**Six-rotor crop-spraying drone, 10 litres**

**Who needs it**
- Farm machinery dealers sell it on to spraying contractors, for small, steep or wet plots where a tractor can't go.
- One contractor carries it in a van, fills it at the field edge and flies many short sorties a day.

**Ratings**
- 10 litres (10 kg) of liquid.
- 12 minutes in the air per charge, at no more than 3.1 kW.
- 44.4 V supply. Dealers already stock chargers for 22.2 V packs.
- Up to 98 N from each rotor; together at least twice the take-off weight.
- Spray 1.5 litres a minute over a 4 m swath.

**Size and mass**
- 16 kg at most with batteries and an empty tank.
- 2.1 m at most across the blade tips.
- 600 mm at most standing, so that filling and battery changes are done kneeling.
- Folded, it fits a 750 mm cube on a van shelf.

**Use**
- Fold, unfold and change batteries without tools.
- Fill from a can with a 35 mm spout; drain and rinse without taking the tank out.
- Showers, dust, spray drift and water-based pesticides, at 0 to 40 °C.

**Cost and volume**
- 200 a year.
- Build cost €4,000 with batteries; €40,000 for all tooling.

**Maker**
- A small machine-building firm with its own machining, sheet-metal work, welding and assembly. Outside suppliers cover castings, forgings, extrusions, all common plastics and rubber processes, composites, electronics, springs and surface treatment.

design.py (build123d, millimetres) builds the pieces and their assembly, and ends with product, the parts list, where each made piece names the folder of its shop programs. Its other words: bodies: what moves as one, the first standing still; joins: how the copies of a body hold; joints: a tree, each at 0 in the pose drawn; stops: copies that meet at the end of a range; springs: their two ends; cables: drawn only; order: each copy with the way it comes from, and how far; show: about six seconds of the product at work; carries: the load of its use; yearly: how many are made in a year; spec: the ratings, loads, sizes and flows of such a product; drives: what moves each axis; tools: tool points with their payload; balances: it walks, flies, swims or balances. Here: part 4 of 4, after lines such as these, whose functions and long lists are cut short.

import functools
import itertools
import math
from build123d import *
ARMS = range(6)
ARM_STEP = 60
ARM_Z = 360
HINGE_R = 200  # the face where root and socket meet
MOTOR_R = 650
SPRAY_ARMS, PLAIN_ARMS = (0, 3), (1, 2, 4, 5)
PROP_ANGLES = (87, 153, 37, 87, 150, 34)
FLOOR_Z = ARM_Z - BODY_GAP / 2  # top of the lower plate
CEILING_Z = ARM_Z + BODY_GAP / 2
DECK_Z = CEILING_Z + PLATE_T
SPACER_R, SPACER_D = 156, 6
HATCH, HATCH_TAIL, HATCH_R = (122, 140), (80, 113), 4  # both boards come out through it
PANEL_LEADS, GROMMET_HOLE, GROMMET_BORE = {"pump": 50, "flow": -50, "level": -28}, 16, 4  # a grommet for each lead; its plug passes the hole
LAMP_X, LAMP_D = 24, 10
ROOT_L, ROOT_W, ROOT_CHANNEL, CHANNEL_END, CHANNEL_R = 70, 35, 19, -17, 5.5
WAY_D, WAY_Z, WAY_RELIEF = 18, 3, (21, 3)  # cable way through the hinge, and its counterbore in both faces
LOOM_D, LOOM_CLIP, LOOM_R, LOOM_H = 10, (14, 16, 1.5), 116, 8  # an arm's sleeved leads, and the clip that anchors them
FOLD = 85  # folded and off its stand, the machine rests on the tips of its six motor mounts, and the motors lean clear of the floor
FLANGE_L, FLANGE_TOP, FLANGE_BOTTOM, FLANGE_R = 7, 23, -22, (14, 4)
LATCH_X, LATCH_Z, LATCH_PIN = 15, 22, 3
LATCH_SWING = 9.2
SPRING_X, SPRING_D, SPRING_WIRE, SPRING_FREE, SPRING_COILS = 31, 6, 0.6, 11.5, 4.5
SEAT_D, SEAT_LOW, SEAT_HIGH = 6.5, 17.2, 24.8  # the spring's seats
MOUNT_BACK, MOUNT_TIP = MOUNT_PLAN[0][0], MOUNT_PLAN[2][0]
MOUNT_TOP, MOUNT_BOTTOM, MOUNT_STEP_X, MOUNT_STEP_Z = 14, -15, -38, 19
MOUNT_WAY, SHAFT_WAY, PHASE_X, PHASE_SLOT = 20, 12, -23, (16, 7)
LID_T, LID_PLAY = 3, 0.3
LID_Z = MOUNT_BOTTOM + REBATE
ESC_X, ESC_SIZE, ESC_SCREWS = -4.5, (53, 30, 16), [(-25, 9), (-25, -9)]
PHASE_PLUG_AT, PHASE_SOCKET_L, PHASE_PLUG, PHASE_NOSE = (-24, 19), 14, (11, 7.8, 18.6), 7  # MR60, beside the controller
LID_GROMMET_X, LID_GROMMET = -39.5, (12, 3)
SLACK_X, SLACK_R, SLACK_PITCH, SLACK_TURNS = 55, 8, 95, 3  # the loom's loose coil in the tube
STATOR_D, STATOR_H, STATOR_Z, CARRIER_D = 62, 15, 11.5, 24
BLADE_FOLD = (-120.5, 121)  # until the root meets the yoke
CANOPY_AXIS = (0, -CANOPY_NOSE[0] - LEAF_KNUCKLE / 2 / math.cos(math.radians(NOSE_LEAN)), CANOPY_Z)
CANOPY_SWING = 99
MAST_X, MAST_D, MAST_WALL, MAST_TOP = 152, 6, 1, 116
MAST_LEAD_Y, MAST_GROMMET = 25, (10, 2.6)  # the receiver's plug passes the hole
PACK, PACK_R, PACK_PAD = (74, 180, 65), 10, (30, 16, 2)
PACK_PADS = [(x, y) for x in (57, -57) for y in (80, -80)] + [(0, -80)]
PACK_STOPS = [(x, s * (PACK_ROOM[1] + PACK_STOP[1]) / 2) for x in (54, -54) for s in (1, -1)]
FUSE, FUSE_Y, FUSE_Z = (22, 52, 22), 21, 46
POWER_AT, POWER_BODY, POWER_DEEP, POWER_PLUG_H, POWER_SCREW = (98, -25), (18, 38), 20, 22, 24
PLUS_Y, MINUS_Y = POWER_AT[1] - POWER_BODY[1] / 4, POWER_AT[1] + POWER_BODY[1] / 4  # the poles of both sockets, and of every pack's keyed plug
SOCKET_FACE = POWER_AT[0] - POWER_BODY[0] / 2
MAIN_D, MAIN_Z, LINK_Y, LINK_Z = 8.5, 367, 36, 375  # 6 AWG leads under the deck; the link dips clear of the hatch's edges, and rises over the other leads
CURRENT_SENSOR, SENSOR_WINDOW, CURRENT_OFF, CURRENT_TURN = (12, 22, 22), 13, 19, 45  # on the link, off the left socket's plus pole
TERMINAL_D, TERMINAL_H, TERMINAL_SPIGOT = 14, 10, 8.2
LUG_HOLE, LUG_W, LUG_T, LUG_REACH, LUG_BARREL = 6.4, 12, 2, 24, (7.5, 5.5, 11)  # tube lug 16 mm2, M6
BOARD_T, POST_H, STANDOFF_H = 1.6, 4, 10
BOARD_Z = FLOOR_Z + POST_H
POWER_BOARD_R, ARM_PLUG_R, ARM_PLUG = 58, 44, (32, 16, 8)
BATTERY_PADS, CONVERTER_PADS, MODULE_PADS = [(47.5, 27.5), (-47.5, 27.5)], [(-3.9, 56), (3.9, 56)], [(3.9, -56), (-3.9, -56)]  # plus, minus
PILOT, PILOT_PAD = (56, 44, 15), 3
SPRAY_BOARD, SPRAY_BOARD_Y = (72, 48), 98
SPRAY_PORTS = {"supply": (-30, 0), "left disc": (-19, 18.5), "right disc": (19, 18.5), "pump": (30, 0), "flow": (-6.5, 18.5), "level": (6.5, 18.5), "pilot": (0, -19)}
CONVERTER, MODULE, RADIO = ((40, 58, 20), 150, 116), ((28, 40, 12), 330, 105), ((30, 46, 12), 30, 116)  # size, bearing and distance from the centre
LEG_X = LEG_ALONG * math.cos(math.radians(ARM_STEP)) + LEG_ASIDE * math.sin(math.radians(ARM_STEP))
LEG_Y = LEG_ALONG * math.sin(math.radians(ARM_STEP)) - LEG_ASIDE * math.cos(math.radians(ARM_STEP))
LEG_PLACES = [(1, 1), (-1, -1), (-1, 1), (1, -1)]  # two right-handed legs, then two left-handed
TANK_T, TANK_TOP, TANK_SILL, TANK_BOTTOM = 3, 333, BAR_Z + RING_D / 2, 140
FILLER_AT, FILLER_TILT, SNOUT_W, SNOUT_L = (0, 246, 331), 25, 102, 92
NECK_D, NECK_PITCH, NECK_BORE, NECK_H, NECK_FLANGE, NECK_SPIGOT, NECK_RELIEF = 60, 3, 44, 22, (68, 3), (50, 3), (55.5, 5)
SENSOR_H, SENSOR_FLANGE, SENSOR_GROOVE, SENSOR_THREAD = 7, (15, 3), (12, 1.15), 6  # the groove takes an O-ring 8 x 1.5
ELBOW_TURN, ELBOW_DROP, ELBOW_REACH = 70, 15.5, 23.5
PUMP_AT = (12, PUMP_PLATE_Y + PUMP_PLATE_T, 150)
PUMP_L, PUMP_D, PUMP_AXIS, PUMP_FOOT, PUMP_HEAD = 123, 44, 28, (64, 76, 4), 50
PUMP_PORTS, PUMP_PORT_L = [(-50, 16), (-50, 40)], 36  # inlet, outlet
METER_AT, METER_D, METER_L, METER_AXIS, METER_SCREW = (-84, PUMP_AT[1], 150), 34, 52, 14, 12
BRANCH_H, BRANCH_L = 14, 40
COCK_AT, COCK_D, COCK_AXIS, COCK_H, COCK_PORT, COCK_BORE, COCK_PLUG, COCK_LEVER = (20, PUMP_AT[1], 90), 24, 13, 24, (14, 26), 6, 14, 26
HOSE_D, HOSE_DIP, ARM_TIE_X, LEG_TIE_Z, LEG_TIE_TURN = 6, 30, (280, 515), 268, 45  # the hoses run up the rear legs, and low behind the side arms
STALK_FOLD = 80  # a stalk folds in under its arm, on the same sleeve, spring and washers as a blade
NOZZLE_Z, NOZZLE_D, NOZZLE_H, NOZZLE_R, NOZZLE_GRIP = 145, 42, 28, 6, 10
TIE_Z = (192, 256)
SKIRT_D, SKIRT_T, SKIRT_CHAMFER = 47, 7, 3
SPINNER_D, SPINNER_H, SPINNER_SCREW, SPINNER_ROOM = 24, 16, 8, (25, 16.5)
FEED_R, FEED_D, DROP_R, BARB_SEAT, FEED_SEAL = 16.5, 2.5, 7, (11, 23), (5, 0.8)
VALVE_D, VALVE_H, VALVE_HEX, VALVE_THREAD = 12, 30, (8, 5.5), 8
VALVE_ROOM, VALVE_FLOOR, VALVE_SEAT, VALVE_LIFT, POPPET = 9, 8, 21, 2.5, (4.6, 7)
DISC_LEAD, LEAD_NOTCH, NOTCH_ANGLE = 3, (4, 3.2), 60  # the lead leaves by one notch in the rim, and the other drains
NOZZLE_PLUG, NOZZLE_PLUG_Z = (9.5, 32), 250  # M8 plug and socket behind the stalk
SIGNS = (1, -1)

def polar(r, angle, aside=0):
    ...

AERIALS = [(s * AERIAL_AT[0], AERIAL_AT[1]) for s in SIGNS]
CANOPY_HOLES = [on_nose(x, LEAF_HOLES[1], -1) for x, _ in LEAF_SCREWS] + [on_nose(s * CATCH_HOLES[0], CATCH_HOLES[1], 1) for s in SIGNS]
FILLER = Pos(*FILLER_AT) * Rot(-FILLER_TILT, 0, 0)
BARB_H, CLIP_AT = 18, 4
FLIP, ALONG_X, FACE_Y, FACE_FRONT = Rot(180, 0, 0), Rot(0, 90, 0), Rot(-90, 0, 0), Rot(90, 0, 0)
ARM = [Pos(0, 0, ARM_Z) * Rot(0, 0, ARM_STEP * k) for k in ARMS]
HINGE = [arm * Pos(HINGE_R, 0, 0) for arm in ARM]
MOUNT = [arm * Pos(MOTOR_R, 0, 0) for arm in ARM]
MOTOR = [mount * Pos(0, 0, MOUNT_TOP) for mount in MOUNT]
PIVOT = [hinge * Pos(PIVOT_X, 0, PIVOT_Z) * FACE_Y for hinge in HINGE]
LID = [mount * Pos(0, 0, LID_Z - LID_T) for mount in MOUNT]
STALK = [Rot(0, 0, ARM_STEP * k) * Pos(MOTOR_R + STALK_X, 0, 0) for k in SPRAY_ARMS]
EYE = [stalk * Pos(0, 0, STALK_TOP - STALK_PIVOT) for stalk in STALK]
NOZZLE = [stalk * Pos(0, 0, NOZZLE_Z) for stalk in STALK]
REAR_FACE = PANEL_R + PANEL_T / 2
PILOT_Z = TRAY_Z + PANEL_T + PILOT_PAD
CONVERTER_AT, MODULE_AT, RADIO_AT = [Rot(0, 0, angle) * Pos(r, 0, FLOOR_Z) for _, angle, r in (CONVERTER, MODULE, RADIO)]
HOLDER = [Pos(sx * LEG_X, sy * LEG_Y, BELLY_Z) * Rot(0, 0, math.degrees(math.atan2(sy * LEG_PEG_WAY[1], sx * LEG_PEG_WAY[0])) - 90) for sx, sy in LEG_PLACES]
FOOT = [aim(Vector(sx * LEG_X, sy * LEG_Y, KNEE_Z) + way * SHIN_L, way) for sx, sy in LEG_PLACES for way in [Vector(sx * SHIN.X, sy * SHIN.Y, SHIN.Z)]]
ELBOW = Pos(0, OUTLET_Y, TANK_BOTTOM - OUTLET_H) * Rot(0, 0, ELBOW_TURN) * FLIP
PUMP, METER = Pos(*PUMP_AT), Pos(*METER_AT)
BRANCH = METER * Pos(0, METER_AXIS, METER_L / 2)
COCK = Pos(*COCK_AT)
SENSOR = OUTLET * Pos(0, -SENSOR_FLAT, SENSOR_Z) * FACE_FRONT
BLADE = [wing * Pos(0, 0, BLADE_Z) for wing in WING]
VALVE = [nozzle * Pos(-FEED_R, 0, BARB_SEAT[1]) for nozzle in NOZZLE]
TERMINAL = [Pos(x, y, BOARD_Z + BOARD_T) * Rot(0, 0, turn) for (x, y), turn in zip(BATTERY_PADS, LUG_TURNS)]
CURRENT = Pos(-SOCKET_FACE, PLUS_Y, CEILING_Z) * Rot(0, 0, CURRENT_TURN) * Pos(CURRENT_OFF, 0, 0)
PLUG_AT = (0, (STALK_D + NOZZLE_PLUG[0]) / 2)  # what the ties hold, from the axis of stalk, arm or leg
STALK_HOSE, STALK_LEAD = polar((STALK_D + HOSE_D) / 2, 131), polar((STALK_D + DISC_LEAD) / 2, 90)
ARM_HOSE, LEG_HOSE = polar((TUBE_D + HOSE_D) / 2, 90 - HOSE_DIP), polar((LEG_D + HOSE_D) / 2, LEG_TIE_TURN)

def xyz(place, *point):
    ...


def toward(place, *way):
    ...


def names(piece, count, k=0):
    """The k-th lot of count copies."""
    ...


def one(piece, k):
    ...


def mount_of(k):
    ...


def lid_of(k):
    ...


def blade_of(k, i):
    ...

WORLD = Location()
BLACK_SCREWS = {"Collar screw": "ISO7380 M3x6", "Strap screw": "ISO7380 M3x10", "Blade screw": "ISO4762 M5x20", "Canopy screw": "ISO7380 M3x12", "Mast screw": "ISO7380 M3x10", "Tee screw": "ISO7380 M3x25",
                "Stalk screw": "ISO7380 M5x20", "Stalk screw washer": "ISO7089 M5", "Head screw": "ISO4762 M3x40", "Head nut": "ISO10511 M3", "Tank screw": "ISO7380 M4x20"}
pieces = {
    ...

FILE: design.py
    **{name: {"bought": size, "material": "stainless steel 304", "finish": "blackened steel"} for name, size in BLACK_SCREWS.items()},
}
pieces.update({f"Stalk {part}": dict(pieces[f"Blade {part}"]) for part in ("sleeve", "spring", "shim", "washer")})

FOOT_LOT = {"Lid grommet": 1, "Stalk foot": 1, "Foot screw": 3, "Stalk sleeve": 1, "Stalk washer": 1, "Stalk shim": 1, "Stalk spring": 1, "Stalk screw washer": 1, "Stalk screw": 1, "Hose tie": 2}
NOZZLE_LOT = {"Stalk eye": 1, "Stalk": 1, "Stalk pin": 1, "Cable tie": 1, "Plug tie": 1, "Nozzle plug": 1, "Nozzle socket": 1,
              "Nozzle housing": 1, "Head screw": 1, "Head nut": 1, "Drip valve": 1, "Barb": 1, "Hose clip": 1, "Nozzle base": 1, "Feed seal": 1, "Feed plug": 1, "Nozzle screw": 3, "Disc motor": 1, "Disc motor screw": 2}
ARM_LOT = {"Arm socket": 1, "Socket bush": 1, "Latch spring": 1, "Latch pin": 1, "Arm tube": 1, "Collar screw": 2, "Tube screw": 6, "Lid screw": 4, "Speed controller": 1, "Controller screw": 2,
           "Motor plug": 1, "Motor base": 1, "Motor stator": 1, "Motor bearing": 2, "Motor screw": 4}
ROTOR_LOT = {"Motor bell": 1, "Yoke": 1, "Yoke screw": 4, "Yoke strap": 1, "Strap screw": 2, "Blade screw": 2, "Blade sleeve": 2, "Blade washer": 2, "Blade shim": 2, "Blade spring": 2}


def lot(counts, k):
    return [name for piece, count in counts.items() for name in names(piece, count, k)]


bodies = {"frame": ["Lower plate-1"], "canopy": ["Canopy-1", "Canopy catch-1", *lot({"Moving leaf": 2, "Rivet washer": 4, "Leaf rivet": 4, "Rivet mandrel": 4, "Canopy screw": 2, "Canopy washer": 2, "Canopy nut": 2}, 0)],
          "button": ["Turn button-1"], "cap": ["Tank cap-1", "Cap seal-1", "Vent valve-1"], "pump rotor": ["Pump rotor-1"], "cock": ["Cock lever-1"]}
joints = [
    {"name": "button", "type": "hinge", "on": "frame", "moves": "button", "at": [0, SPACER_R, DECK_Z], "axis": [0, 0, 1], "holds_by": ["Button spring-1", "Turn button-1"]},
    {"name": "canopy", "type": "hinge", "on": "frame", "moves": "canopy", "at": list(CANOPY_AXIS), "axis": [1, 0, 0], "range": [0, CANOPY_SWING], "after": {"button": 180},
     "holds_by": ["Turn button-1", "Canopy catch-1"]},  # open, it leans past centre on the deck's edge
    {"name": "cap", "type": "screw", "on": "frame", "moves": "cap", "at": list(FILLER_AT), "axis": toward(FILLER, 0, 0, 1), "pitch": NECK_PITCH, "range": [0, 2160], "comes_out": True},
    {"name": "pump", "type": "hinge", "on": "frame", "moves": "pump rotor", "at": xyz(PUMP, 0, PUMP_AXIS, 0), "axis": [1, 0, 0]},
    {"name": "cock", "type": "hinge", "on": "frame", "moves": "cock", "at": xyz(COCK, 0, COCK_AXIS, 0), "axis": [0, 1, 0], "holds_by": ["Drain cock-1", "Cock lever-1"]},
]
drives = [{"joint": "pump", "by": ["Pump-1", "Pump rotor-1"], "rated": 0.1, "peak": 0.3, "speed": 18000}]
stops, springs = [], []
LEGS = names("Right leg", 2) + names("Left leg", 2)
# Screws in metal without a lock nut take medium threadlocker, and the feed plugs PTFE tape.
# The canopy's rivets hold their backing washers; a dab of adhesive only keeps these in place while it is riveted shut
joins = [["Canopy seal-1", "Upper plate-1", "glue"], ["Front seal-1", "Upper plate-1", "glue"], ["Damping pad-1", "Tray-1", "glue"], ["Flight controller-1", "Damping pad-1", "glue"],
         *[[unit, "Lower plate-1", "glue"] for unit in ("Converter-1", "Power module-1", "Radio receiver-1", "Tank pad-1", "Tank pad-2", *names("Loom clip", 6))],
         ["Filler neck-1", "Tank-1", "weld"], ["Outlet-1", "Tank-1", "weld"], ["Strainer-1", "Filler neck-1", "rests"], ["Cap seal-1", "Tank cap-1", "press"], ["Vent valve-1", "Tank cap-1", "press"],
         *[[piece, "Upper plate-1", "glue"] for piece in ("Current sensor-1", *names("Battery pad", len(PACK_PADS)), *names("Battery stop", len(PACK_STOPS)))],
         *[[one("Leg plug", i), leg, "press"] for i, leg in enumerate(LEGS)], *[[boss, "Tank-1", "weld"] for boss in names("Tank boss", 4)],
         *[[one("Tee", i), tube, "glue"] for i, leg in enumerate(LEGS) for tube in (leg, one("Bar", LEG_PLACES[i][1] < 0))],
         *[[one("Leg tie", i), LEGS[LEG_PLACES.index((s, 1))], "tie"] for i, s in enumerate(SIGNS)],
         *[[one("Tank ring", i), one("Bar", i // 2), "press"] for i in range(4)],
         *[[one("Rivet washer", i), "Canopy-1", "glue"] for i in range(4)], *[[one("Rivet mandrel", i), one("Leaf rivet", i), "crimp"] for i in range(4)]]
for i in (0, 1):
    joins += [[one("Mast rod", i), one("Mast foot", i), "glue"], [one("Mast head", i), one("Mast rod", i), "glue"], [one("Satellite receiver", i), one("Mast head", i), "glue"],
              [one("Fuse", i), one("Battery", i), "glue"], [one("Hose clip", i), one("Barb", i), "crimp"], [one("Stalk", i), one("Nozzle housing", i), "press"],
              [one("Stalk", i), one("Stalk eye", i), "glue"], [one("Stalk pin", i), one("Stalk eye", i), "press"],  # bonded with epoxy and pegged
              [one("Cable tie", i), one("Stalk", i), "tie"], [one("Plug tie", i), one("Stalk", i), "tie"], [one("Plug tie", i), one("Nozzle socket", i), "tie"],
              *[[tie, one("Arm tube", SPRAY_ARMS[i]), "tie"] for tie in names("Hose tie", 2, i)], [one("Power terminal", i), "Power board-1", "solder"],
              [one("Battery plug", i), one("Power socket", i), "press"],  # pushed in by hand and held by its sprung contacts
              *[[one("Battery strap", i), pack, "tie"] for pack in names("Battery", 2)]]  # drawn through its buckle and shut by hook and loop
for k in ARMS:
    n, across, upright = k + 1, toward(ARM[k], 0, 1, 0), [0, 0, 1]
    bodies[f"arm {n}"] = [mount_of(k), lid_of(k), *lot(ARM_LOT, k), *(lot(FOOT_LOT, SPRAY_ARMS.index(k)) if k in SPRAY_ARMS else [])]
    bodies[f"latch {n}"], bodies[f"rotor {n}"] = [one("Latch", k)], lot(ROTOR_LOT, k)
    joints += [
        {"name": f"fold {n}", "type": "hinge", "on": "frame", "moves": f"arm {n}", "at": xyz(PIVOT[k], 0, 0, 0), "axis": across, "range": [0, FOLD],
         "after": {f"latch {n}": LATCH_SWING, **({f"stalk {SPRAY_ARMS.index(k) + 1}": STALK_FOLD} if k in SPRAY_ARMS else {})},
         "holds_by": [one("Latch", k), one("Hinge root", k)], "lifted": True},  # the arms swing while the body is on its stand
        {"name": f"latch {n}", "type": "hinge", "on": f"arm {n}", "moves": f"latch {n}", "at": xyz(HINGE[k], LATCH_X, 0, LATCH_Z), "axis": across, "range": [0, LATCH_SWING]},
        {"name": f"rotor {n}", "type": "hinge", "on": f"arm {n}", "moves": f"rotor {n}", "at": xyz(MOTOR[k], 0, 0, 0), "axis": upright},
    ]
    drives.append({"joint": f"rotor {n}", "by": [one("Motor stator", k), one("Motor bell", k)], "rated": 1.5, "peak": 3, "speed": 36000})
    stops += [{"joint": f"fold {n}", "at": end, "between": [one("Arm socket", k), one("Hinge root", k)]} for end in (0, FOLD)]
    stops += [{"joint": f"latch {n}", "at": end, "between": [one("Latch", k), one("Arm socket", k)]} for end in (0, LATCH_SWING)]
    springs.append({"copy": one("Latch spring", k), "from": [f"arm {n}", xyz(HINGE[k], SPRING_X, 0, SEAT_LOW)], "to": [f"latch {n}", xyz(HINGE[k], SPRING_X, 0, SEAT_HIGH)]})
    joins += [[one("Latch pin", k), one("Arm socket", k), "press"], [one("Arm tube", k), one("Arm socket", k), "glue"], [one("Arm tube", k), mount_of(k), "glue"],
              [one("Root bush", k), one("Hinge root", k), "snap"], [one("Socket bush", k), one("Arm socket", k), "snap"], [one("Motor plug", k), one("Speed controller", k), "press"],
              [one("Arm plug", k), "Power board-1", "solder"]]  # only the socket is soldered; its plug pulls out
    for i, tag in enumerate("ab"):
        bodies[f"blade {n}{tag}"] = [blade_of(k, i), one("Blade bush", 2 * k + i)]
        joins.append([blade_of(k, i), one("Blade bush", 2 * k + i), "glue"])  # by the blade's own epoxy, in the press
        joints.append({"name": f"blade {n}{tag}", "type": "hinge", "on": f"rotor {n}", "moves": f"blade {n}{tag}", "at": xyz(BLADE[2 * k + i], 0, 0, 0),
                       "axis": [0, 0, -1 if k % 2 else 1], "range": list(BLADE_FOLD), "holds_by": [one("Blade shim", 2 * k + i), blade_of(k, i)]})
        stops += [{"joint": f"blade {n}{tag}", "at": end, "between": [blade_of(k, i), one("Yoke", k)]} for end in BLADE_FOLD]
for i, k in enumerate(SPRAY_ARMS):
    stalk = f"stalk {i + 1}"
    bodies[stalk] = lot(NOZZLE_LOT, i)
    joints.append({"name": stalk, "type": "hinge", "on": f"arm {k + 1}", "moves": stalk, "at": xyz(EYE[i], 0, 0, 0), "axis": toward(ARM[k], 0, 1, 0), "range": [0, STALK_FOLD],
                   "holds_by": [one("Stalk shim", i), one("Stalk eye", i)]})
    stops += [{"joint": stalk, "at": end, "between": [one("Stalk eye", i), one("Stalk foot", i)]} for end in (0, STALK_FOLD)]
    bodies[f"disc {i + 1}"] = [one("Disc rotor", i), one("Spray disc", i), one("Disc washer", i), one("Disc nut", i)]
    bodies[f"valve {i + 1}"] = [one("Valve poppet", i)]
    joints.append({"name": f"valve {i + 1}", "type": "slide", "on": stalk, "moves": f"valve {i + 1}", "at": xyz(VALVE[i], 0, 0, VALVE_SEAT), "axis": [0, 0, -1], "range": [0, VALVE_LIFT], "holds_by": "load"})
    stops += [{"joint": f"valve {i + 1}", "at": end, "between": [one("Valve poppet", i), one("Drip valve", i)]} for end in (0, VALVE_LIFT)]
    joints.append({"name": f"disc {i + 1}", "type": "hinge", "on": stalk, "moves": f"disc {i + 1}", "at": xyz(NOZZLE[i], 0, 0, 0), "axis": [0, 0, 1]})
    drives.append({"joint": f"disc {i + 1}", "by": [one("Disc motor", i), one("Disc rotor", i)], "rated": 0.012, "peak": 0.03, "speed": 60000})  # the pump's whole flow asks 0.0099


def via(body, place, point, way):
    return [body, xyz(place, *point), toward(place, *way)]


def fixed(*stops):
    """Points and directions on the frame."""
    return [via("frame", WORLD, point, way) for point, way in stops]


def cable(d, finish, through):
    return {"d": d, "finish": finish, "through": through}

def through_arm(k, y=0, z=0):
    """From the clip, between the root's rails, across the hinge and along the tube, in a loose coil that gives 35 mm; the fold takes 25."""
    arm, out = f"arm {k + 1}", (1, 0, 0)
    coil = [via(arm, HINGE[k], (SLACK_X + SLACK_PITCH * a / 360, y - across, z + up), (SLACK_PITCH / math.tau, -up, -across))
            for a in range(0, 360 * SLACK_TURNS + 1, 90) for up, across in [polar(SLACK_R, a)]]
    return [*[via("frame", ARM[k], (LOOM_R + x, y, FLOOR_Z + LOOM_H - ARM_Z + z), out) for x in (-12, 6)], via("frame", HINGE[k], (-ROOT_L / 2, y, WAY_Z + z), out),
            via("frame", HINGE[k], (-WAY_RELIEF[1] - 3, y, WAY_Z + z), out), via(arm, HINGE[k], (FLANGE_L + 3, y, WAY_Z + z), out), *coil, via(arm, MOUNT[k], (MOUNT_BACK - 4, y, z), out)]


# Supply rails
#   44.4 V: two 6S packs in series, each through its 300 A slow fuse and 300 A anti-spark plug, by 6 AWG leads and M6 lugs to the power board. Pulling a plug cuts every drive.
#     Both sockets have plus in front, so either pack fits either side. Right plus goes to the board's plus, right minus by the blue link to left plus, left minus to the board's minus.
#     Out and return lie together, for the compasses' sake: a pack's black lead is wound over its fuse, and the link follows the main leads across the board.
#     The motors' peak, 6 x 55 = 330 A, is under the packs' 480 A and the plugs' 500 A, and the fuses carry it for longer than the packs last.
#     On the power board each arm has an 80 A fuse, the converter one of 7 A and the power module one of 2 A.
#   12 V, 10 A: the converter, fed from the power board; it feeds the spray board.
#   5 V, 3 A: the power module, fed from the power board; it feeds the flight controller, and through this the receivers, the current sensor, the radio and the lamp.
# Loads
#   Rotor motors 1 to 6: three phase leads, looped over the 60 A speed controller to its MR60 socket, so that they are plugged with the lid 50 mm down.
#     The controller has two 12 AWG leads to its XT60 plug, and a signal pair to the flight controller. All run in one braided sleeve, too stiff to bow between the hinge's bushes.
#     An arm's plugs are reached through the hatch and pass the hinge once its slit bushes are out.
#   Pump (3.8 A): a MOSFET on the spray board, by a two-core lead.
#   Disc motors (1.5 A each): supply, speed signal and tacho from the spray board, by a four-core lead with an M8 plug on the stalk.
#   Flowmeter and level sensor: inputs of the spray board, which talks to the flight controller by a serial lead.
#     The sensors' plugs have three ways and one pin-out; the serial lead's has four, and carries no supply.
#   Satellite receivers, current sensor, radio and status lamp: ports of the flight controller. The radio has two aerials under the body; its arming switch stops all motors.
# No hose enters the body, an arm or a mount.
X, Y, Z, BACK, FORE, LOW = (1, 0, 0), (0, 1, 0), (0, 0, 1), (-1, 0, 0), (0, -1, 0), (0, 0, -1)
POLES = ("red silicone", "black silicone")
BOARD_TOP, PORT_Z, ESC_BACK = BOARD_Z + BOARD_T, PILOT_Z + 6, ESC_X - ESC_SIZE[0] / 2
PORTS = {name: (x, y + SPRAY_BOARD_Y, BOARD_TOP) for name, (x, y) in SPRAY_PORTS.items()}
cables = []
for k in ARMS:
    arm, edge = f"arm {k + 1}", PILOT[0] / 2 if k in SPRAY_ARMS else PILOT[1] / 2 / math.sin(math.radians(ARM_STEP))
    cables.append(cable(LOOM_D, "black fabric", through_arm(k)))  # the sleeve round the leads that follow
    for finish, s in zip(POLES, SIGNS):
        cables.append(cable(4, finish, [via("frame", ARM[k], (ARM_PLUG_R + ARM_PLUG[0], 3.5 * s, BOARD_TOP + 4 - ARM_Z), X), *through_arm(k, 2.05 * s, -1.4), via(arm, MOUNT[k], (ESC_BACK, 7 * s, -2), X)]))
    cables.append(cable(2, "white plastic", [via("frame", ARM[k], (edge, 0, PORT_Z - ARM_Z), X), via("frame", ARM[k], (ARM_PLUG_R + ARM_PLUG[0], 1, -2), (1, 0, -0.3)), *through_arm(k, 1.8, 2),
                                             via(arm, MOUNT[k], (ESC_BACK, 2, 2), X)]))
    (x, aside), over = PHASE_PLUG_AT, LID_Z + ESC_SIZE[2] + 1.7
    cables += [cable(3, "black silicone", [via(arm, MOUNT[k], point, way) for point, way in (
        ((x + PHASE_PLUG[0], aside, LID_Z + PHASE_PLUG[2] / 2 + 6 - 6 * j), X), ((6 * j - 3, aside - 1, over), (1, -0.3, 0.3 * j)), ((6 * j + 5, (aside + y) / 2, over), FORE),
        ((6 * j - 3, y, over), BACK), ((PHASE_X + 8, y, over), BACK), ((PHASE_X, y, MOUNT_TOP), Z), ((PHASE_X, y, MOUNT_TOP + STATOR_Z - 3), Z))]) for j, y in enumerate((4, 0, -4))]
for i, (k, s) in enumerate(zip(SPRAY_ARMS, SIGNS)):
    arm, stalk = f"arm {k + 1}", f"stalk {i + 1}"
    side = lambda *stops: fixed(*[((s * p[0], *p[1:]), (s * w[0], *w[1:])) for p, w in stops])
    behind = lambda body, place, *stops: [via(body, place, (p[0], s * p[1], p[2]), (w[0], s * w[1], w[2])) for p, w in stops]
    tee, leg = xyz(BRANCH, s * BRANCH_L / 2, 0, BRANCH_H), (LEG_X + LEG_HOSE[0], LEG_Y + LEG_HOSE[1])
    rise = fixed((tee, (s, 0, 0)), *([((-20, 164, 195), X), ((70, 162, 198), (1, -0.2, 0.1))] if s > 0 else [((-124, 143, 212), (0, -0.4, 1))]))
    cables.append(cable(HOSE_D, "clear", rise + side(((*leg, LEG_TIE_Z - 12), Z), ((*leg, LEG_TIE_Z + 4), Z), ((142, 114, 308), (0.6, -0.6, 0.5)), ((170, 52, 332), (0.4, -1, 0.1)))
                        + behind(arm, ARM[k], ((HINGE_R + 40, 26, -14), (1, -0.2, 0.05)), *[((x, ARM_HOSE[1], -ARM_HOSE[0]), X) for x in ARM_TIE_X], ((MOTOR_R + MOUNT_BACK, 32, -21), (1, 0.45, -0.2)))
                        + behind(arm, EYE[i], ((-22, 53, -1), X), ((-2, 34, -2), FORE))  # hose and lead cross the stalk's hinge along its axis, so that the fold only twists them
                        + behind(stalk, EYE[i], ((-6, 15, -22), (-0.1, -0.3, -1))) + behind(stalk, STALK[i], *[((*STALK_HOSE, TIE_Z[1] + z), LOW) for z in (20, -3)])
                        + [via(stalk, VALVE[i], (0, 0, VALVE_H + z), LOW) for z in (BARB_H, CLIP_AT + 1)]))
    port = PORTS["right disc" if s > 0 else "left disc"]
    cables.append(cable(DISC_LEAD, "black rubber", fixed((port, Z)) + side(((34, 98, 362), (0.6, -1, 0)), ((62, 62, 361), (0.6, -1, -0.1)), ((80, 34, 352), (0.2, -1, -0.1))) + through_arm(k, -1.2, 2.2)
                        + [via(arm, LID[k], (LID_GROMMET_X, 0, z), LOW) for z in (LID_T + 2, -2)] + behind(arm, EYE[i], ((-42, 14, 4), (0.6, 1, 0)), ((-10, 39, 5), X), ((3, 28, 2), FORE))
                        + behind(stalk, EYE[i], ((3, 17, -13), (0, -0.2, -1))) + behind(stalk, STALK[i], ((*PLUG_AT, NOZZLE_PLUG_Z + NOZZLE_PLUG[1]), LOW))))
    out, z = polar(1, NOTCH_ANGLE), LEAD_NOTCH[1] / 2
    cables.append(cable(DISC_LEAD, "black rubber", behind(stalk, STALK[i], ((*PLUG_AT, NOZZLE_PLUG_Z - NOZZLE_PLUG[1]), LOW), ((*STALK_LEAD, TIE_Z[0]), LOW))
                        + behind(stalk, NOZZLE[i], ((*polar(NOZZLE_D / 2 + 3, NOTCH_ANGLE), NOZZLE_H - 2), (out[0] / 2, out[1] / 2, -1)), ((*polar(NOZZLE_D / 2 + 8, NOTCH_ANGLE), 10), LOW),
                                 *[((*polar(d / 2, NOTCH_ANGLE), z), (-out[0], -out[1], 0)) for d in (NOZZLE_D, SPINNER_D)])))
    cables.append(cable(MAST_GROMMET[1], "black rubber", side(((MAST_X, 19, DECK_Z + MAST_TOP), LOW), ((MAST_X, 5, DECK_Z + 62), LOW), ((MAST_X, MAST_LEAD_Y, DECK_Z + 4), LOW), ((MAST_X, MAST_LEAD_Y, CEILING_Z - 3), LOW),
                                                              ((138, 32, 368), (-1, 0.5, 0)), ((100, 44, 370), BACK), ((PILOT[0] / 2, 14, PORT_Z), BACK))))
    fuse = [(PACK[0] + FUSE[0] / 2, FUSE_Y + t * FUSE[1] / 2, DECK_Z + FUSE_Z) for t in SIGNS]
    plug = [(POWER_AT[0], y, DECK_Z + 3 + POWER_PLUG_H) for y in (MINUS_Y, PLUS_Y)]
    cables += [cable(MAIN_D, POLES[0], side(((PACK[0], 76, DECK_Z + FUSE_Z), (1, -1, 0)), (fuse[0], FORE))),
               cable(MAIN_D, POLES[0], side((fuse[1], FORE), ((POWER_AT[0] - 7, -24, DECK_Z + FUSE_Z - 2), (0.6, -1, -0.5)), (plug[1], LOW))),
               cable(MAIN_D, POLES[1], side(((PACK[0], 76, DECK_Z + FUSE_Z - 10), (1, -1, -0.8)), ((POWER_AT[0] + 4, 44, DECK_Z + FUSE_Z + 2), (-0.1, -1, 0.9)),
                                            ((POWER_AT[0] - 2, -3, DECK_Z + FUSE_Z + 16), (0.4, -1, -0.6)), (plug[0], LOW)))]
    pole = [((SOCKET_FACE, PLUS_Y, MAIN_Z - 2.5), (-1, 1, 0)), ((81, -10, MAIN_Z - 3.5), Y)] if s > 0 else [((-POWER_AT[0], POWER_AT[1] + POWER_BODY[1] / 2, MAIN_Z), Y)]
    cables.append(cable(MAIN_D, POLES[i], fixed(*pole) + [via("frame", TERMINAL[i], (LUG_REACH, 0, TERMINAL_H + LUG_BARREL[0] / 2), BACK)]))
for (x, y), way in zip(AERIALS, ([], [((60, 84, 371), BACK), ((-60, 84, 371), BACK), ((-124, 66, 368), (-1, -0.4, 0))])):
    cables.append(cable(1.8, "black rubber", [via("frame", RADIO_AT, (-math.copysign(5, -x), math.copysign(RADIO[0][1] / 2, -x), 8), (0, -x, 0))] + fixed(*way, ((x, y, FLOOR_Z + 8), LOW))))
panel = lambda port: [((PANEL_LEADS[port], REAR_FACE + y, ARM_Z), Y) for y in (-8, 4)]
cables += [
    cable(MAIN_D, "blue silicone", fixed(((SOCKET_FACE, MINUS_Y, MAIN_Z + 5), (-1, 0.7, 0.2)), ((HATCH[0] / 2, 3, MAIN_Z + 2.5), (-1, 0.7, 0.1)),
                                         ((37, 23, LINK_Z), (-1, 1, 0)), ((0, LINK_Y, LINK_Z), BACK), ((-37, 23, LINK_Z), (-1, -1, 0)))
          + [via("frame", CURRENT, (x, 0, MAIN_Z - CEILING_Z), BACK) for x in (CURRENT_SENSOR[0] / 2, -CURRENT_OFF)]),
    cable(2, "black rubber", [via("frame", CURRENT, (0, -CURRENT_SENSOR[1] / 2, MAIN_Z + 4 - CEILING_Z), FORE)] + fixed(((-PILOT[0] / 2, -11, PORT_Z), X))),
    cable(4, "black rubber", fixed(((0, CONVERTER_PADS[0][1], BOARD_TOP), Z), ((-22, 60, 364), BACK)) + [via("frame", CONVERTER_AT, (-CONVERTER[0][0] / 2, -14, 15), X)]),
    cable(4, "black rubber", [via("frame", CONVERTER_AT, (-CONVERTER[0][0] / 2, -24, 15), BACK)] + fixed(((-46, 76, 365), (1, 1, 0)), (PORTS["supply"], LOW))),
    cable(3, "black rubber", fixed(((0, MODULE_PADS[0][1], BOARD_TOP), Z), ((20, -60, 361), X)) + [via("frame", MODULE_AT, (-MODULE[0][0] / 2, -10, 8), X)]),
    cable(3, "black rubber", [via("frame", MODULE_AT, (-MODULE[0][0] / 2, 8, 8), BACK)] + fixed(((PILOT[0] / 2, -11, PORT_Z), BACK))),
    cable(2.5, "black rubber", [via("frame", RADIO_AT, (-RADIO[0][0] / 2, 12, 8), BACK)] + fixed(((52, 46, 368), (-1, -0.5, 0.1)), ((20, PILOT[1] / 2, PORT_Z), FORE))),
    cable(2.5, "black rubber", fixed(((0, PILOT[1] / 2, PORT_Z - 3), Y), ((0, 64, 364), Y), (PORTS["pilot"], LOW))),
    cable(2, "black rubber", fixed(((5, PILOT[1] / 2, PORT_Z - 3), Y), ((12, 95, 367), Y), ((LAMP_X, REAR_FACE - 22, ARM_Z), Y))),
    cable(GROMMET_BORE, "black rubber", fixed((PORTS["pump"], Z), ((36, 118, 361), (0.2, 1, 0)), *panel("pump"), ((62, 188, 338), (0.2, 0, -1)), ((68, 172, 260), LOW),
                                              ((66, PUMP_AT[1] + PUMP_AXIS, PUMP_AT[2] + PUMP_D / 2), LOW))),
    *[cable(GROMMET_BORE, "black rubber", fixed((PORTS[port], Z), ((PANEL_LEADS[port] / 2, 134, 361), (-1, 1, 0)), *panel(port), ((x, y, 338), (-0.3, 0, -1)), ((x - 6, y - 14, 250), LOW), *end))
      for port, x, y, end in (("flow", -64, 186, [((-76, 178, 172), LOW), (xyz(METER, 0, 27, 8), FORE)]),
                              ("level", -57, 190, [((-58, 186, 190), LOW), ((-60, 196, 120), LOW), ((-50, 130, 102), (0.4, -1, 0)), ((34, 8, 128), (0.5, -1, 0)),
                                                   (xyz(SENSOR, 13, 4, SENSOR_H + 14), toward(SENSOR, -1, -0.3, 0)), (xyz(SENSOR, 0, 0, SENSOR_H), toward(SENSOR, *LOW))]))],
    cable(8, "clear", [via("frame", ELBOW, (ELBOW_REACH, 0, ELBOW_DROP), X)] + fixed(((42, 72, 80), (0.6, 1, 0.1)), ((72, 122, 88), Y), (xyz(COCK, COCK_PORT[1], COCK_AXIS, 0), BACK))),
    cable(8, "clear", fixed((xyz(COCK, -COCK_PORT[1], COCK_AXIS, 0), BACK), (xyz(PUMP, *PUMP_PORTS[0], -PUMP_PORT_L), Z))),
    cable(8, "clear", fixed((xyz(PUMP, *PUMP_PORTS[1], -PUMP_PORT_L), LOW), ((-61, 161, 84), (-46, -26, 0)), (xyz(METER, 0, METER_AXIS, -METER_L / 2), Z))),
]


def put(what, way=None, travel=30, place=WORLD):
    step = {"put": [what] if isinstance(what, str) else what}
    return step if way is None else {**step, "from": toward(place, *way), "travel": travel}


def group(name, steps, way, travel, place=WORLD):
    return [{"group": name, "steps": steps}, put("@" + name, way, travel, place)]


def nozzle_steps(i):
    at = STALK[i]
    base = [put(one("Nozzle base", i)), put(one("Feed plug", i), BACK, 10, at), put(one("Feed seal", i), Z), put([one("Disc motor", i), one("Disc rotor", i)], Z),
            put(names("Disc motor screw", 2, i), LOW)]
    return [put(one("Nozzle housing", i)), put(one("Stalk", i), Z), put(one("Head screw", i), FORE, 45, at), put(one("Head nut", i), Y, 15, at),
            put(one("Stalk eye", i), Z), put(one("Stalk pin", i), FORE, 20, at),
            put([one("Drip valve", i), one("Valve poppet", i)], Z), put(one("Barb", i), Z), *group(f"nozzle base {i + 1}", base, LOW, 30), put(names("Nozzle screw", 3, i), LOW),
            *[put(one(piece, i), LOW) for piece in ("Spray disc", "Disc washer", "Disc nut")], put(one("Hose clip", i), Z)]


def arm_steps(k):
    """The loom comes with the controller: its plugs go out through the mount's way, and tube and socket are slid over it."""
    at, spray = ARM[k], k in SPRAY_ARMS and SPRAY_ARMS.index(k) + 1
    lid = [put(lid_of(k))]
    if spray:
        lid += [put(one("Lid grommet", spray - 1), LOW), put(one("Stalk foot", spray - 1), LOW), put(names("Foot screw", 3, spray - 1), Z)]
    lid += [put(one("Speed controller", k), Z), put(names("Controller screw", 2, k), LOW), put(one("Motor plug", k), X, 12, at)]
    pegs = names("Tube screw", 6, k)
    return [put(mount_of(k)), put(lot({"Motor base": 1, "Motor stator": 1, "Motor bearing": 2, "Motor bell": 1}, k), Z, 40), put(names("Motor screw", 4, k), LOW, 50),
            *group(f"lid {k + 1}", lid, LOW, 40), put(names("Lid screw", 4, k), LOW), put(one("Arm tube", k), BACK, 50, at), put(one("Arm socket", k), BACK, 50, at),
            put(one("Socket bush", k), BACK, 20, at), put(pegs[::2], Y, 20, at), put(pegs[1::2], FORE, 20, at), put(names("Collar screw", 2, k), Z, 20)]


def propeller_steps(k):
    return [put(one("Yoke", k)), *[put(names(piece, 2, k), Z) for piece in ("Blade sleeve", "Blade spring", "Blade shim")],
            *[step for i in (0, 1) for step in group(f"moulding {2 * k + i + 1}", [put(one("Blade bush", 2 * k + i)), put(blade_of(k, i), Z)], Z, 30)], put(names("Blade washer", 2, k), Z),
            put(one("Yoke strap", k), Z), put(names("Strap screw", 2, k), Z), put(names("Blade screw", 2, k), Z)]


def trestle_steps(sy):
    """Two legs, their tees and the bar between them."""
    ends, rear = [i for i, place in enumerate(LEG_PLACES) if place[1] == sy], int(sy > 0)
    steps = [put(one("Bar", 1 - rear)), put(one("Tank ring", 2 - 2 * rear), X, 90), put(one("Tank ring", 3 - 2 * rear), BACK, 90)]
    for i in ends:
        steps += [put(one("Tee", i), (LEG_PLACES[i][0], 0, 0)), put(LEGS[i], LOW, 160), put(one("Leg plug", i), Z, 20, FOOT[i])]
    return steps + group("pump set", pump_steps, Y, 30) * rear + [put([name for i in ends for name in names("Tee screw", 2, i)], (0, sy, 0), 40)]


pump_steps = [put("Pump plate-1"), put(["Pump-1", "Pump rotor-1"], Y), put("Flowmeter-1", Y), put("Branch tee-1", Z), put(["Drain cock-1", "Cock lever-1"], Y),
              put(names("Pump screw", 4) + names("Meter screw", 2) + names("Cock screw", 2), Y, 60), put(names("Pump nut", 4) + names("Meter nut", 2) + names("Cock nut", 2), FORE)]
tank_steps = [put("Tank-1"), put("Filler neck-1", Z, 20, FILLER), put(["Outlet-1", *names("Tank boss", 4)], LOW), *group("level sensor", [put("Level sensor-1"), put("Sensor seal-1", LOW, 15, SENSOR)], Z, 30, SENSOR),
              put(["Elbow-1", "Elbow collar-1"], LOW)]
rear_steps = [put("Rear panel-1"), put(names("Panel grommet", len(PANEL_LEADS)), Y), put("Status lamp-1", Y, 40), put("Lamp nut-1", FORE, 40)]
canopy_steps = [put("Canopy-1"), put(names("Rivet washer", 4), LOW, 15, CANOPY_HOLES[0]), put("Canopy catch-1", Z, 30, CANOPY_HOLES[-1]), put(names("Canopy screw", 2), Z, 20, CANOPY_HOLES[-1]),
                *[put(names(piece, 2), LOW, 15, CANOPY_HOLES[-1]) for piece in ("Canopy washer", "Canopy nut")]]
deck_steps = [put("Upper plate-1"), put(names("Mast grommet", 2), Z), put(names("Mast foot", 2), Z), put(names("Power socket", 2), Z), put(names("Mast screw", 4) + names("Socket screw", 4), Z, 40),
              put(["Current sensor-1", *names("Mast nut", 4), *names("Socket nut", 4)], LOW),
              put(["Canopy seal-1", "Front seal-1", *names("Battery pad", len(PACK_PADS)), *names("Battery stop", len(PACK_STOPS))], Z, 40),
              *[put([one("Fixed leaf", i), one("Moving leaf", i)], Z) for i in (0, 1)], put(names("Leaf screw", 4), Z), put(names("Leaf nut", 4), LOW)]
order = [
    put("Lower plate-1"), put(names("Hinge root", 6) + names("Spacer", 6), Z, 50), put(names("Leg holder", 4), LOW),
    put(names("Root screw", 16) + names("Holder screw", 8) + names("Spacer screw", 6), LOW, 40), put(names("Lug screw", 4), Z, 60),
    put(names("Board post", 8), Z, 50), put(names("Board screw", 8), LOW), *group("power board", [put("Power board-1"), put(names("Arm plug", 6) + names("Power terminal", 2), Z)], Z, 50), put("Spray board-1", Z, 50),
    put(names("Standoff", 4) + names("Board nut", 4), Z, 50), put("Tray-1", Z), put(names("Tray screw", 4), Z), put("Damping pad-1", Z),
    put(["Flight controller-1", "Converter-1", "Power module-1", "Radio receiver-1", *names("Loom clip", 6)], Z, 50), put(names("Aerial", 2), LOW), put(names("Aerial nut", 2), Z),
]
for k in ARMS:  # the body is still open: each arm's loom goes through its root, takes the slit bushes, and is clipped and plugged in
    order += [put(one("Root bush", k), X, 25, ARM[k]), *group(f"arm {k + 1}", arm_steps(k), X, 40, ARM[k]), put(names("Hinge washer", 2, k), LOW, 20), put(one("Hinge pin", k), Y, 55, ARM[k]),
              put(one("Pin clip", k), Z, 15, Rot(0, 0, ARM_STEP * k) * ALONG_X), put(one("Latch spring", k), Z), put(one("Latch", k), Z), put(one("Latch pin", k), Y, 30, ARM[k])]
order += [  # the main leads come with the deck, and are screwed down through its hatch
    put(names("Side panel", 5), Z, 50), *group("rear panel", rear_steps, Z, 50), *group("deck", deck_steps, Z, 50), put(names("Deck screw", 48) + names("Spacer screw", 11)[6:], Z),
    *[{"put": [one("Cable lug", i)], "path": [[0, 0, 6], [-12 * s, 0, 0], [0, 0, 30]]} for i, s in enumerate(SIGNS)], put(names("Terminal screw", 2), Z), put(names("Tank pad", 2), LOW),
]
for i, k in enumerate(SPRAY_ARMS):
    order += [*group(f"nozzle {i + 1}", nozzle_steps(i), LOW, 30), put(one("Stalk washer", i), X, 20, ARM[k]),
              *[put(one(f"Stalk {part}", i), FORE, 30, ARM[k]) for part in ("sleeve", "shim", "spring", "screw washer", "screw")],
              *group(f"nozzle plug {i + 1}", [put(one("Nozzle socket", i)), put(one("Nozzle plug", i), LOW, 10)], Y, 20),
              {"put": [one("Cable tie", i), one("Plug tie", i), *names("Hose tie", 2, i)], "in_place": "tied"}]
order += [
    *group("tank", tank_steps, LOW, 60), *group("front trestle", trestle_steps(-1), LOW, 240), *group("rear trestle", trestle_steps(1), LOW, 240),
    *[put(names("Leg screw", 2, i), Y, 30, HOLDER[i]) for i in range(4)], put(names("Tank screw", 4), LOW), {"put": names("Leg tie", 2), "in_place": "tied"},
    put("Battery-1", Z, 90), put("Battery-2", Z, 90), put("Fuse-1", X, 10), put("Fuse-2", BACK, 10), {"put": names("Battery strap", 2), "in_place": "tied"}, put(names("Battery plug", 2), Z),
    *group("canopy", canopy_steps, (0, 0.12, 1), 110), put(names("Leaf rivet", 4) + names("Rivet mandrel", 4), Z, 20, CANOPY_HOLES[0]),
    *[put(f"{piece}-1", Z) for piece in ("Button sleeve", "Button spring", "Turn button", "Button washer", "Button screw")],
    put(names("Mast rod", 2), Z), put(names("Mast head", 2), Z), put(names("Satellite receiver", 2), Z),
    put("Strainer-1", Z, 55, FILLER), *group("cap", [put("Tank cap-1"), put("Cap seal-1", LOW, 30, FILLER), put("Vent valve-1", Z, 20, FILLER)], Z, 30, FILLER),
]
for k in ARMS:
    order += [*group(f"propeller {k + 1}", propeller_steps(k), Z, 20), put(names("Yoke screw", 4, k), Z, 40)]


def spin(turns, spray=0):
    return {**{f"rotor {k + 1}": 360 * turns * (-1 if k % 2 else 1) for k in ARMS}, "disc 1": 720 * spray, "disc 2": 720 * spray, "pump": 360 * spray, **{f"valve {n}": VALVE_LIFT * bool(spray) for n in (1, 2)}}


def each(joint, value):
    return {f"{joint} {k + 1}": value for k in ARMS}


def stow(share):
    """Every blade and stalk turned back along its arm (1), or straight (0)."""
    blades = {f"blade {k + 1}{tag}": share * (-1 if k % 2 else 1) * ((ARM_STEP * k - PROP_ANGLES[k] - 180 * i) % 360 - 180) for k in ARMS for i, tag in enumerate("ab")}
    return {**blades, **{f"stalk {n}": share * STALK_FOLD for n in (1, 2)}}


product = {
    "name": "Six-rotor crop-spraying drone, 10 litres",
    "yearly": 200,
    "pieces": pieces, "bodies": bodies, "joins": joins, "joints": joints, "stops": stops, "springs": springs, "drives": drives, "cables": cables, "order": order,
    "tools": [{"on": "Tank-1", "at": [0, 0, (TANK_TOP + TANK_SILL) / 2], "payload_kg": 10}],
    "balances": True,  # it flies
    "carries": [{"on": ["Tank-1"], "newtons": 98}],
    "show": [{"move": {**each("latch", LATCH_SWING), **stow(1)}, "seconds": 0.5}, {"move": each("fold", FOLD), "seconds": 0.9}, {"move": each("fold", 0), "seconds": 0.9},
             {"move": {**each("latch", 0), **stow(0)}, "seconds": 0.5}, {"move": spin(1), "seconds": 0.8}, {"move": spin(6, 4), "seconds": 2.8, "steady": True}],
    "spec": {"grams": 16000,  # estimated, with batteries and an empty tank
             "volts": 44.4, "watts": 3420, "run_hours": 0.2,  # hover with a full tank, by calculation
             "loads": [{"on": mount_of(0), "newtons": 98, "way": list(Z), "at": xyz(MOTOR[0], 0, 0, 0)}],  # a rotor's thrust at 6,000 rpm
             "flows": [{"of": "water", "bar": 0.03, "in": xyz(FILLER, 0, 0, NECK_H / 2), "out": xyz(ELBOW, ELBOW_REACH - 4, 0, ELBOW_DROP), "bore": 5},
                       *[{"of": "water", "bar": 0.03, "in": xyz(COCK, COCK_PORT[1] - 2, COCK_AXIS, 0), "out": xyz(COCK, x, COCK_AXIS, z), "open": {"cock": turn}, "shut": {"cock": 90 - turn}, "bore": 5}
                         for x, z, turn in ((2 - COCK_PORT[1], 0, 0), (0, 2 - COCK_PORT[1], 90))],
                       *[{"of": "water", "bar": 1, "in": xyz(VALVE[i], 0, 0, VALVE_H + BARB_H - 1), "out": xyz(NOZZLE[i], -DROP_R, 0, 1 - SKIRT_T),
                          "open": {f"valve {i + 1}": VALVE_LIFT}, "shut": {f"valve {i + 1}": 0}, "bore": 2} for i in (0, 1)]]},
}
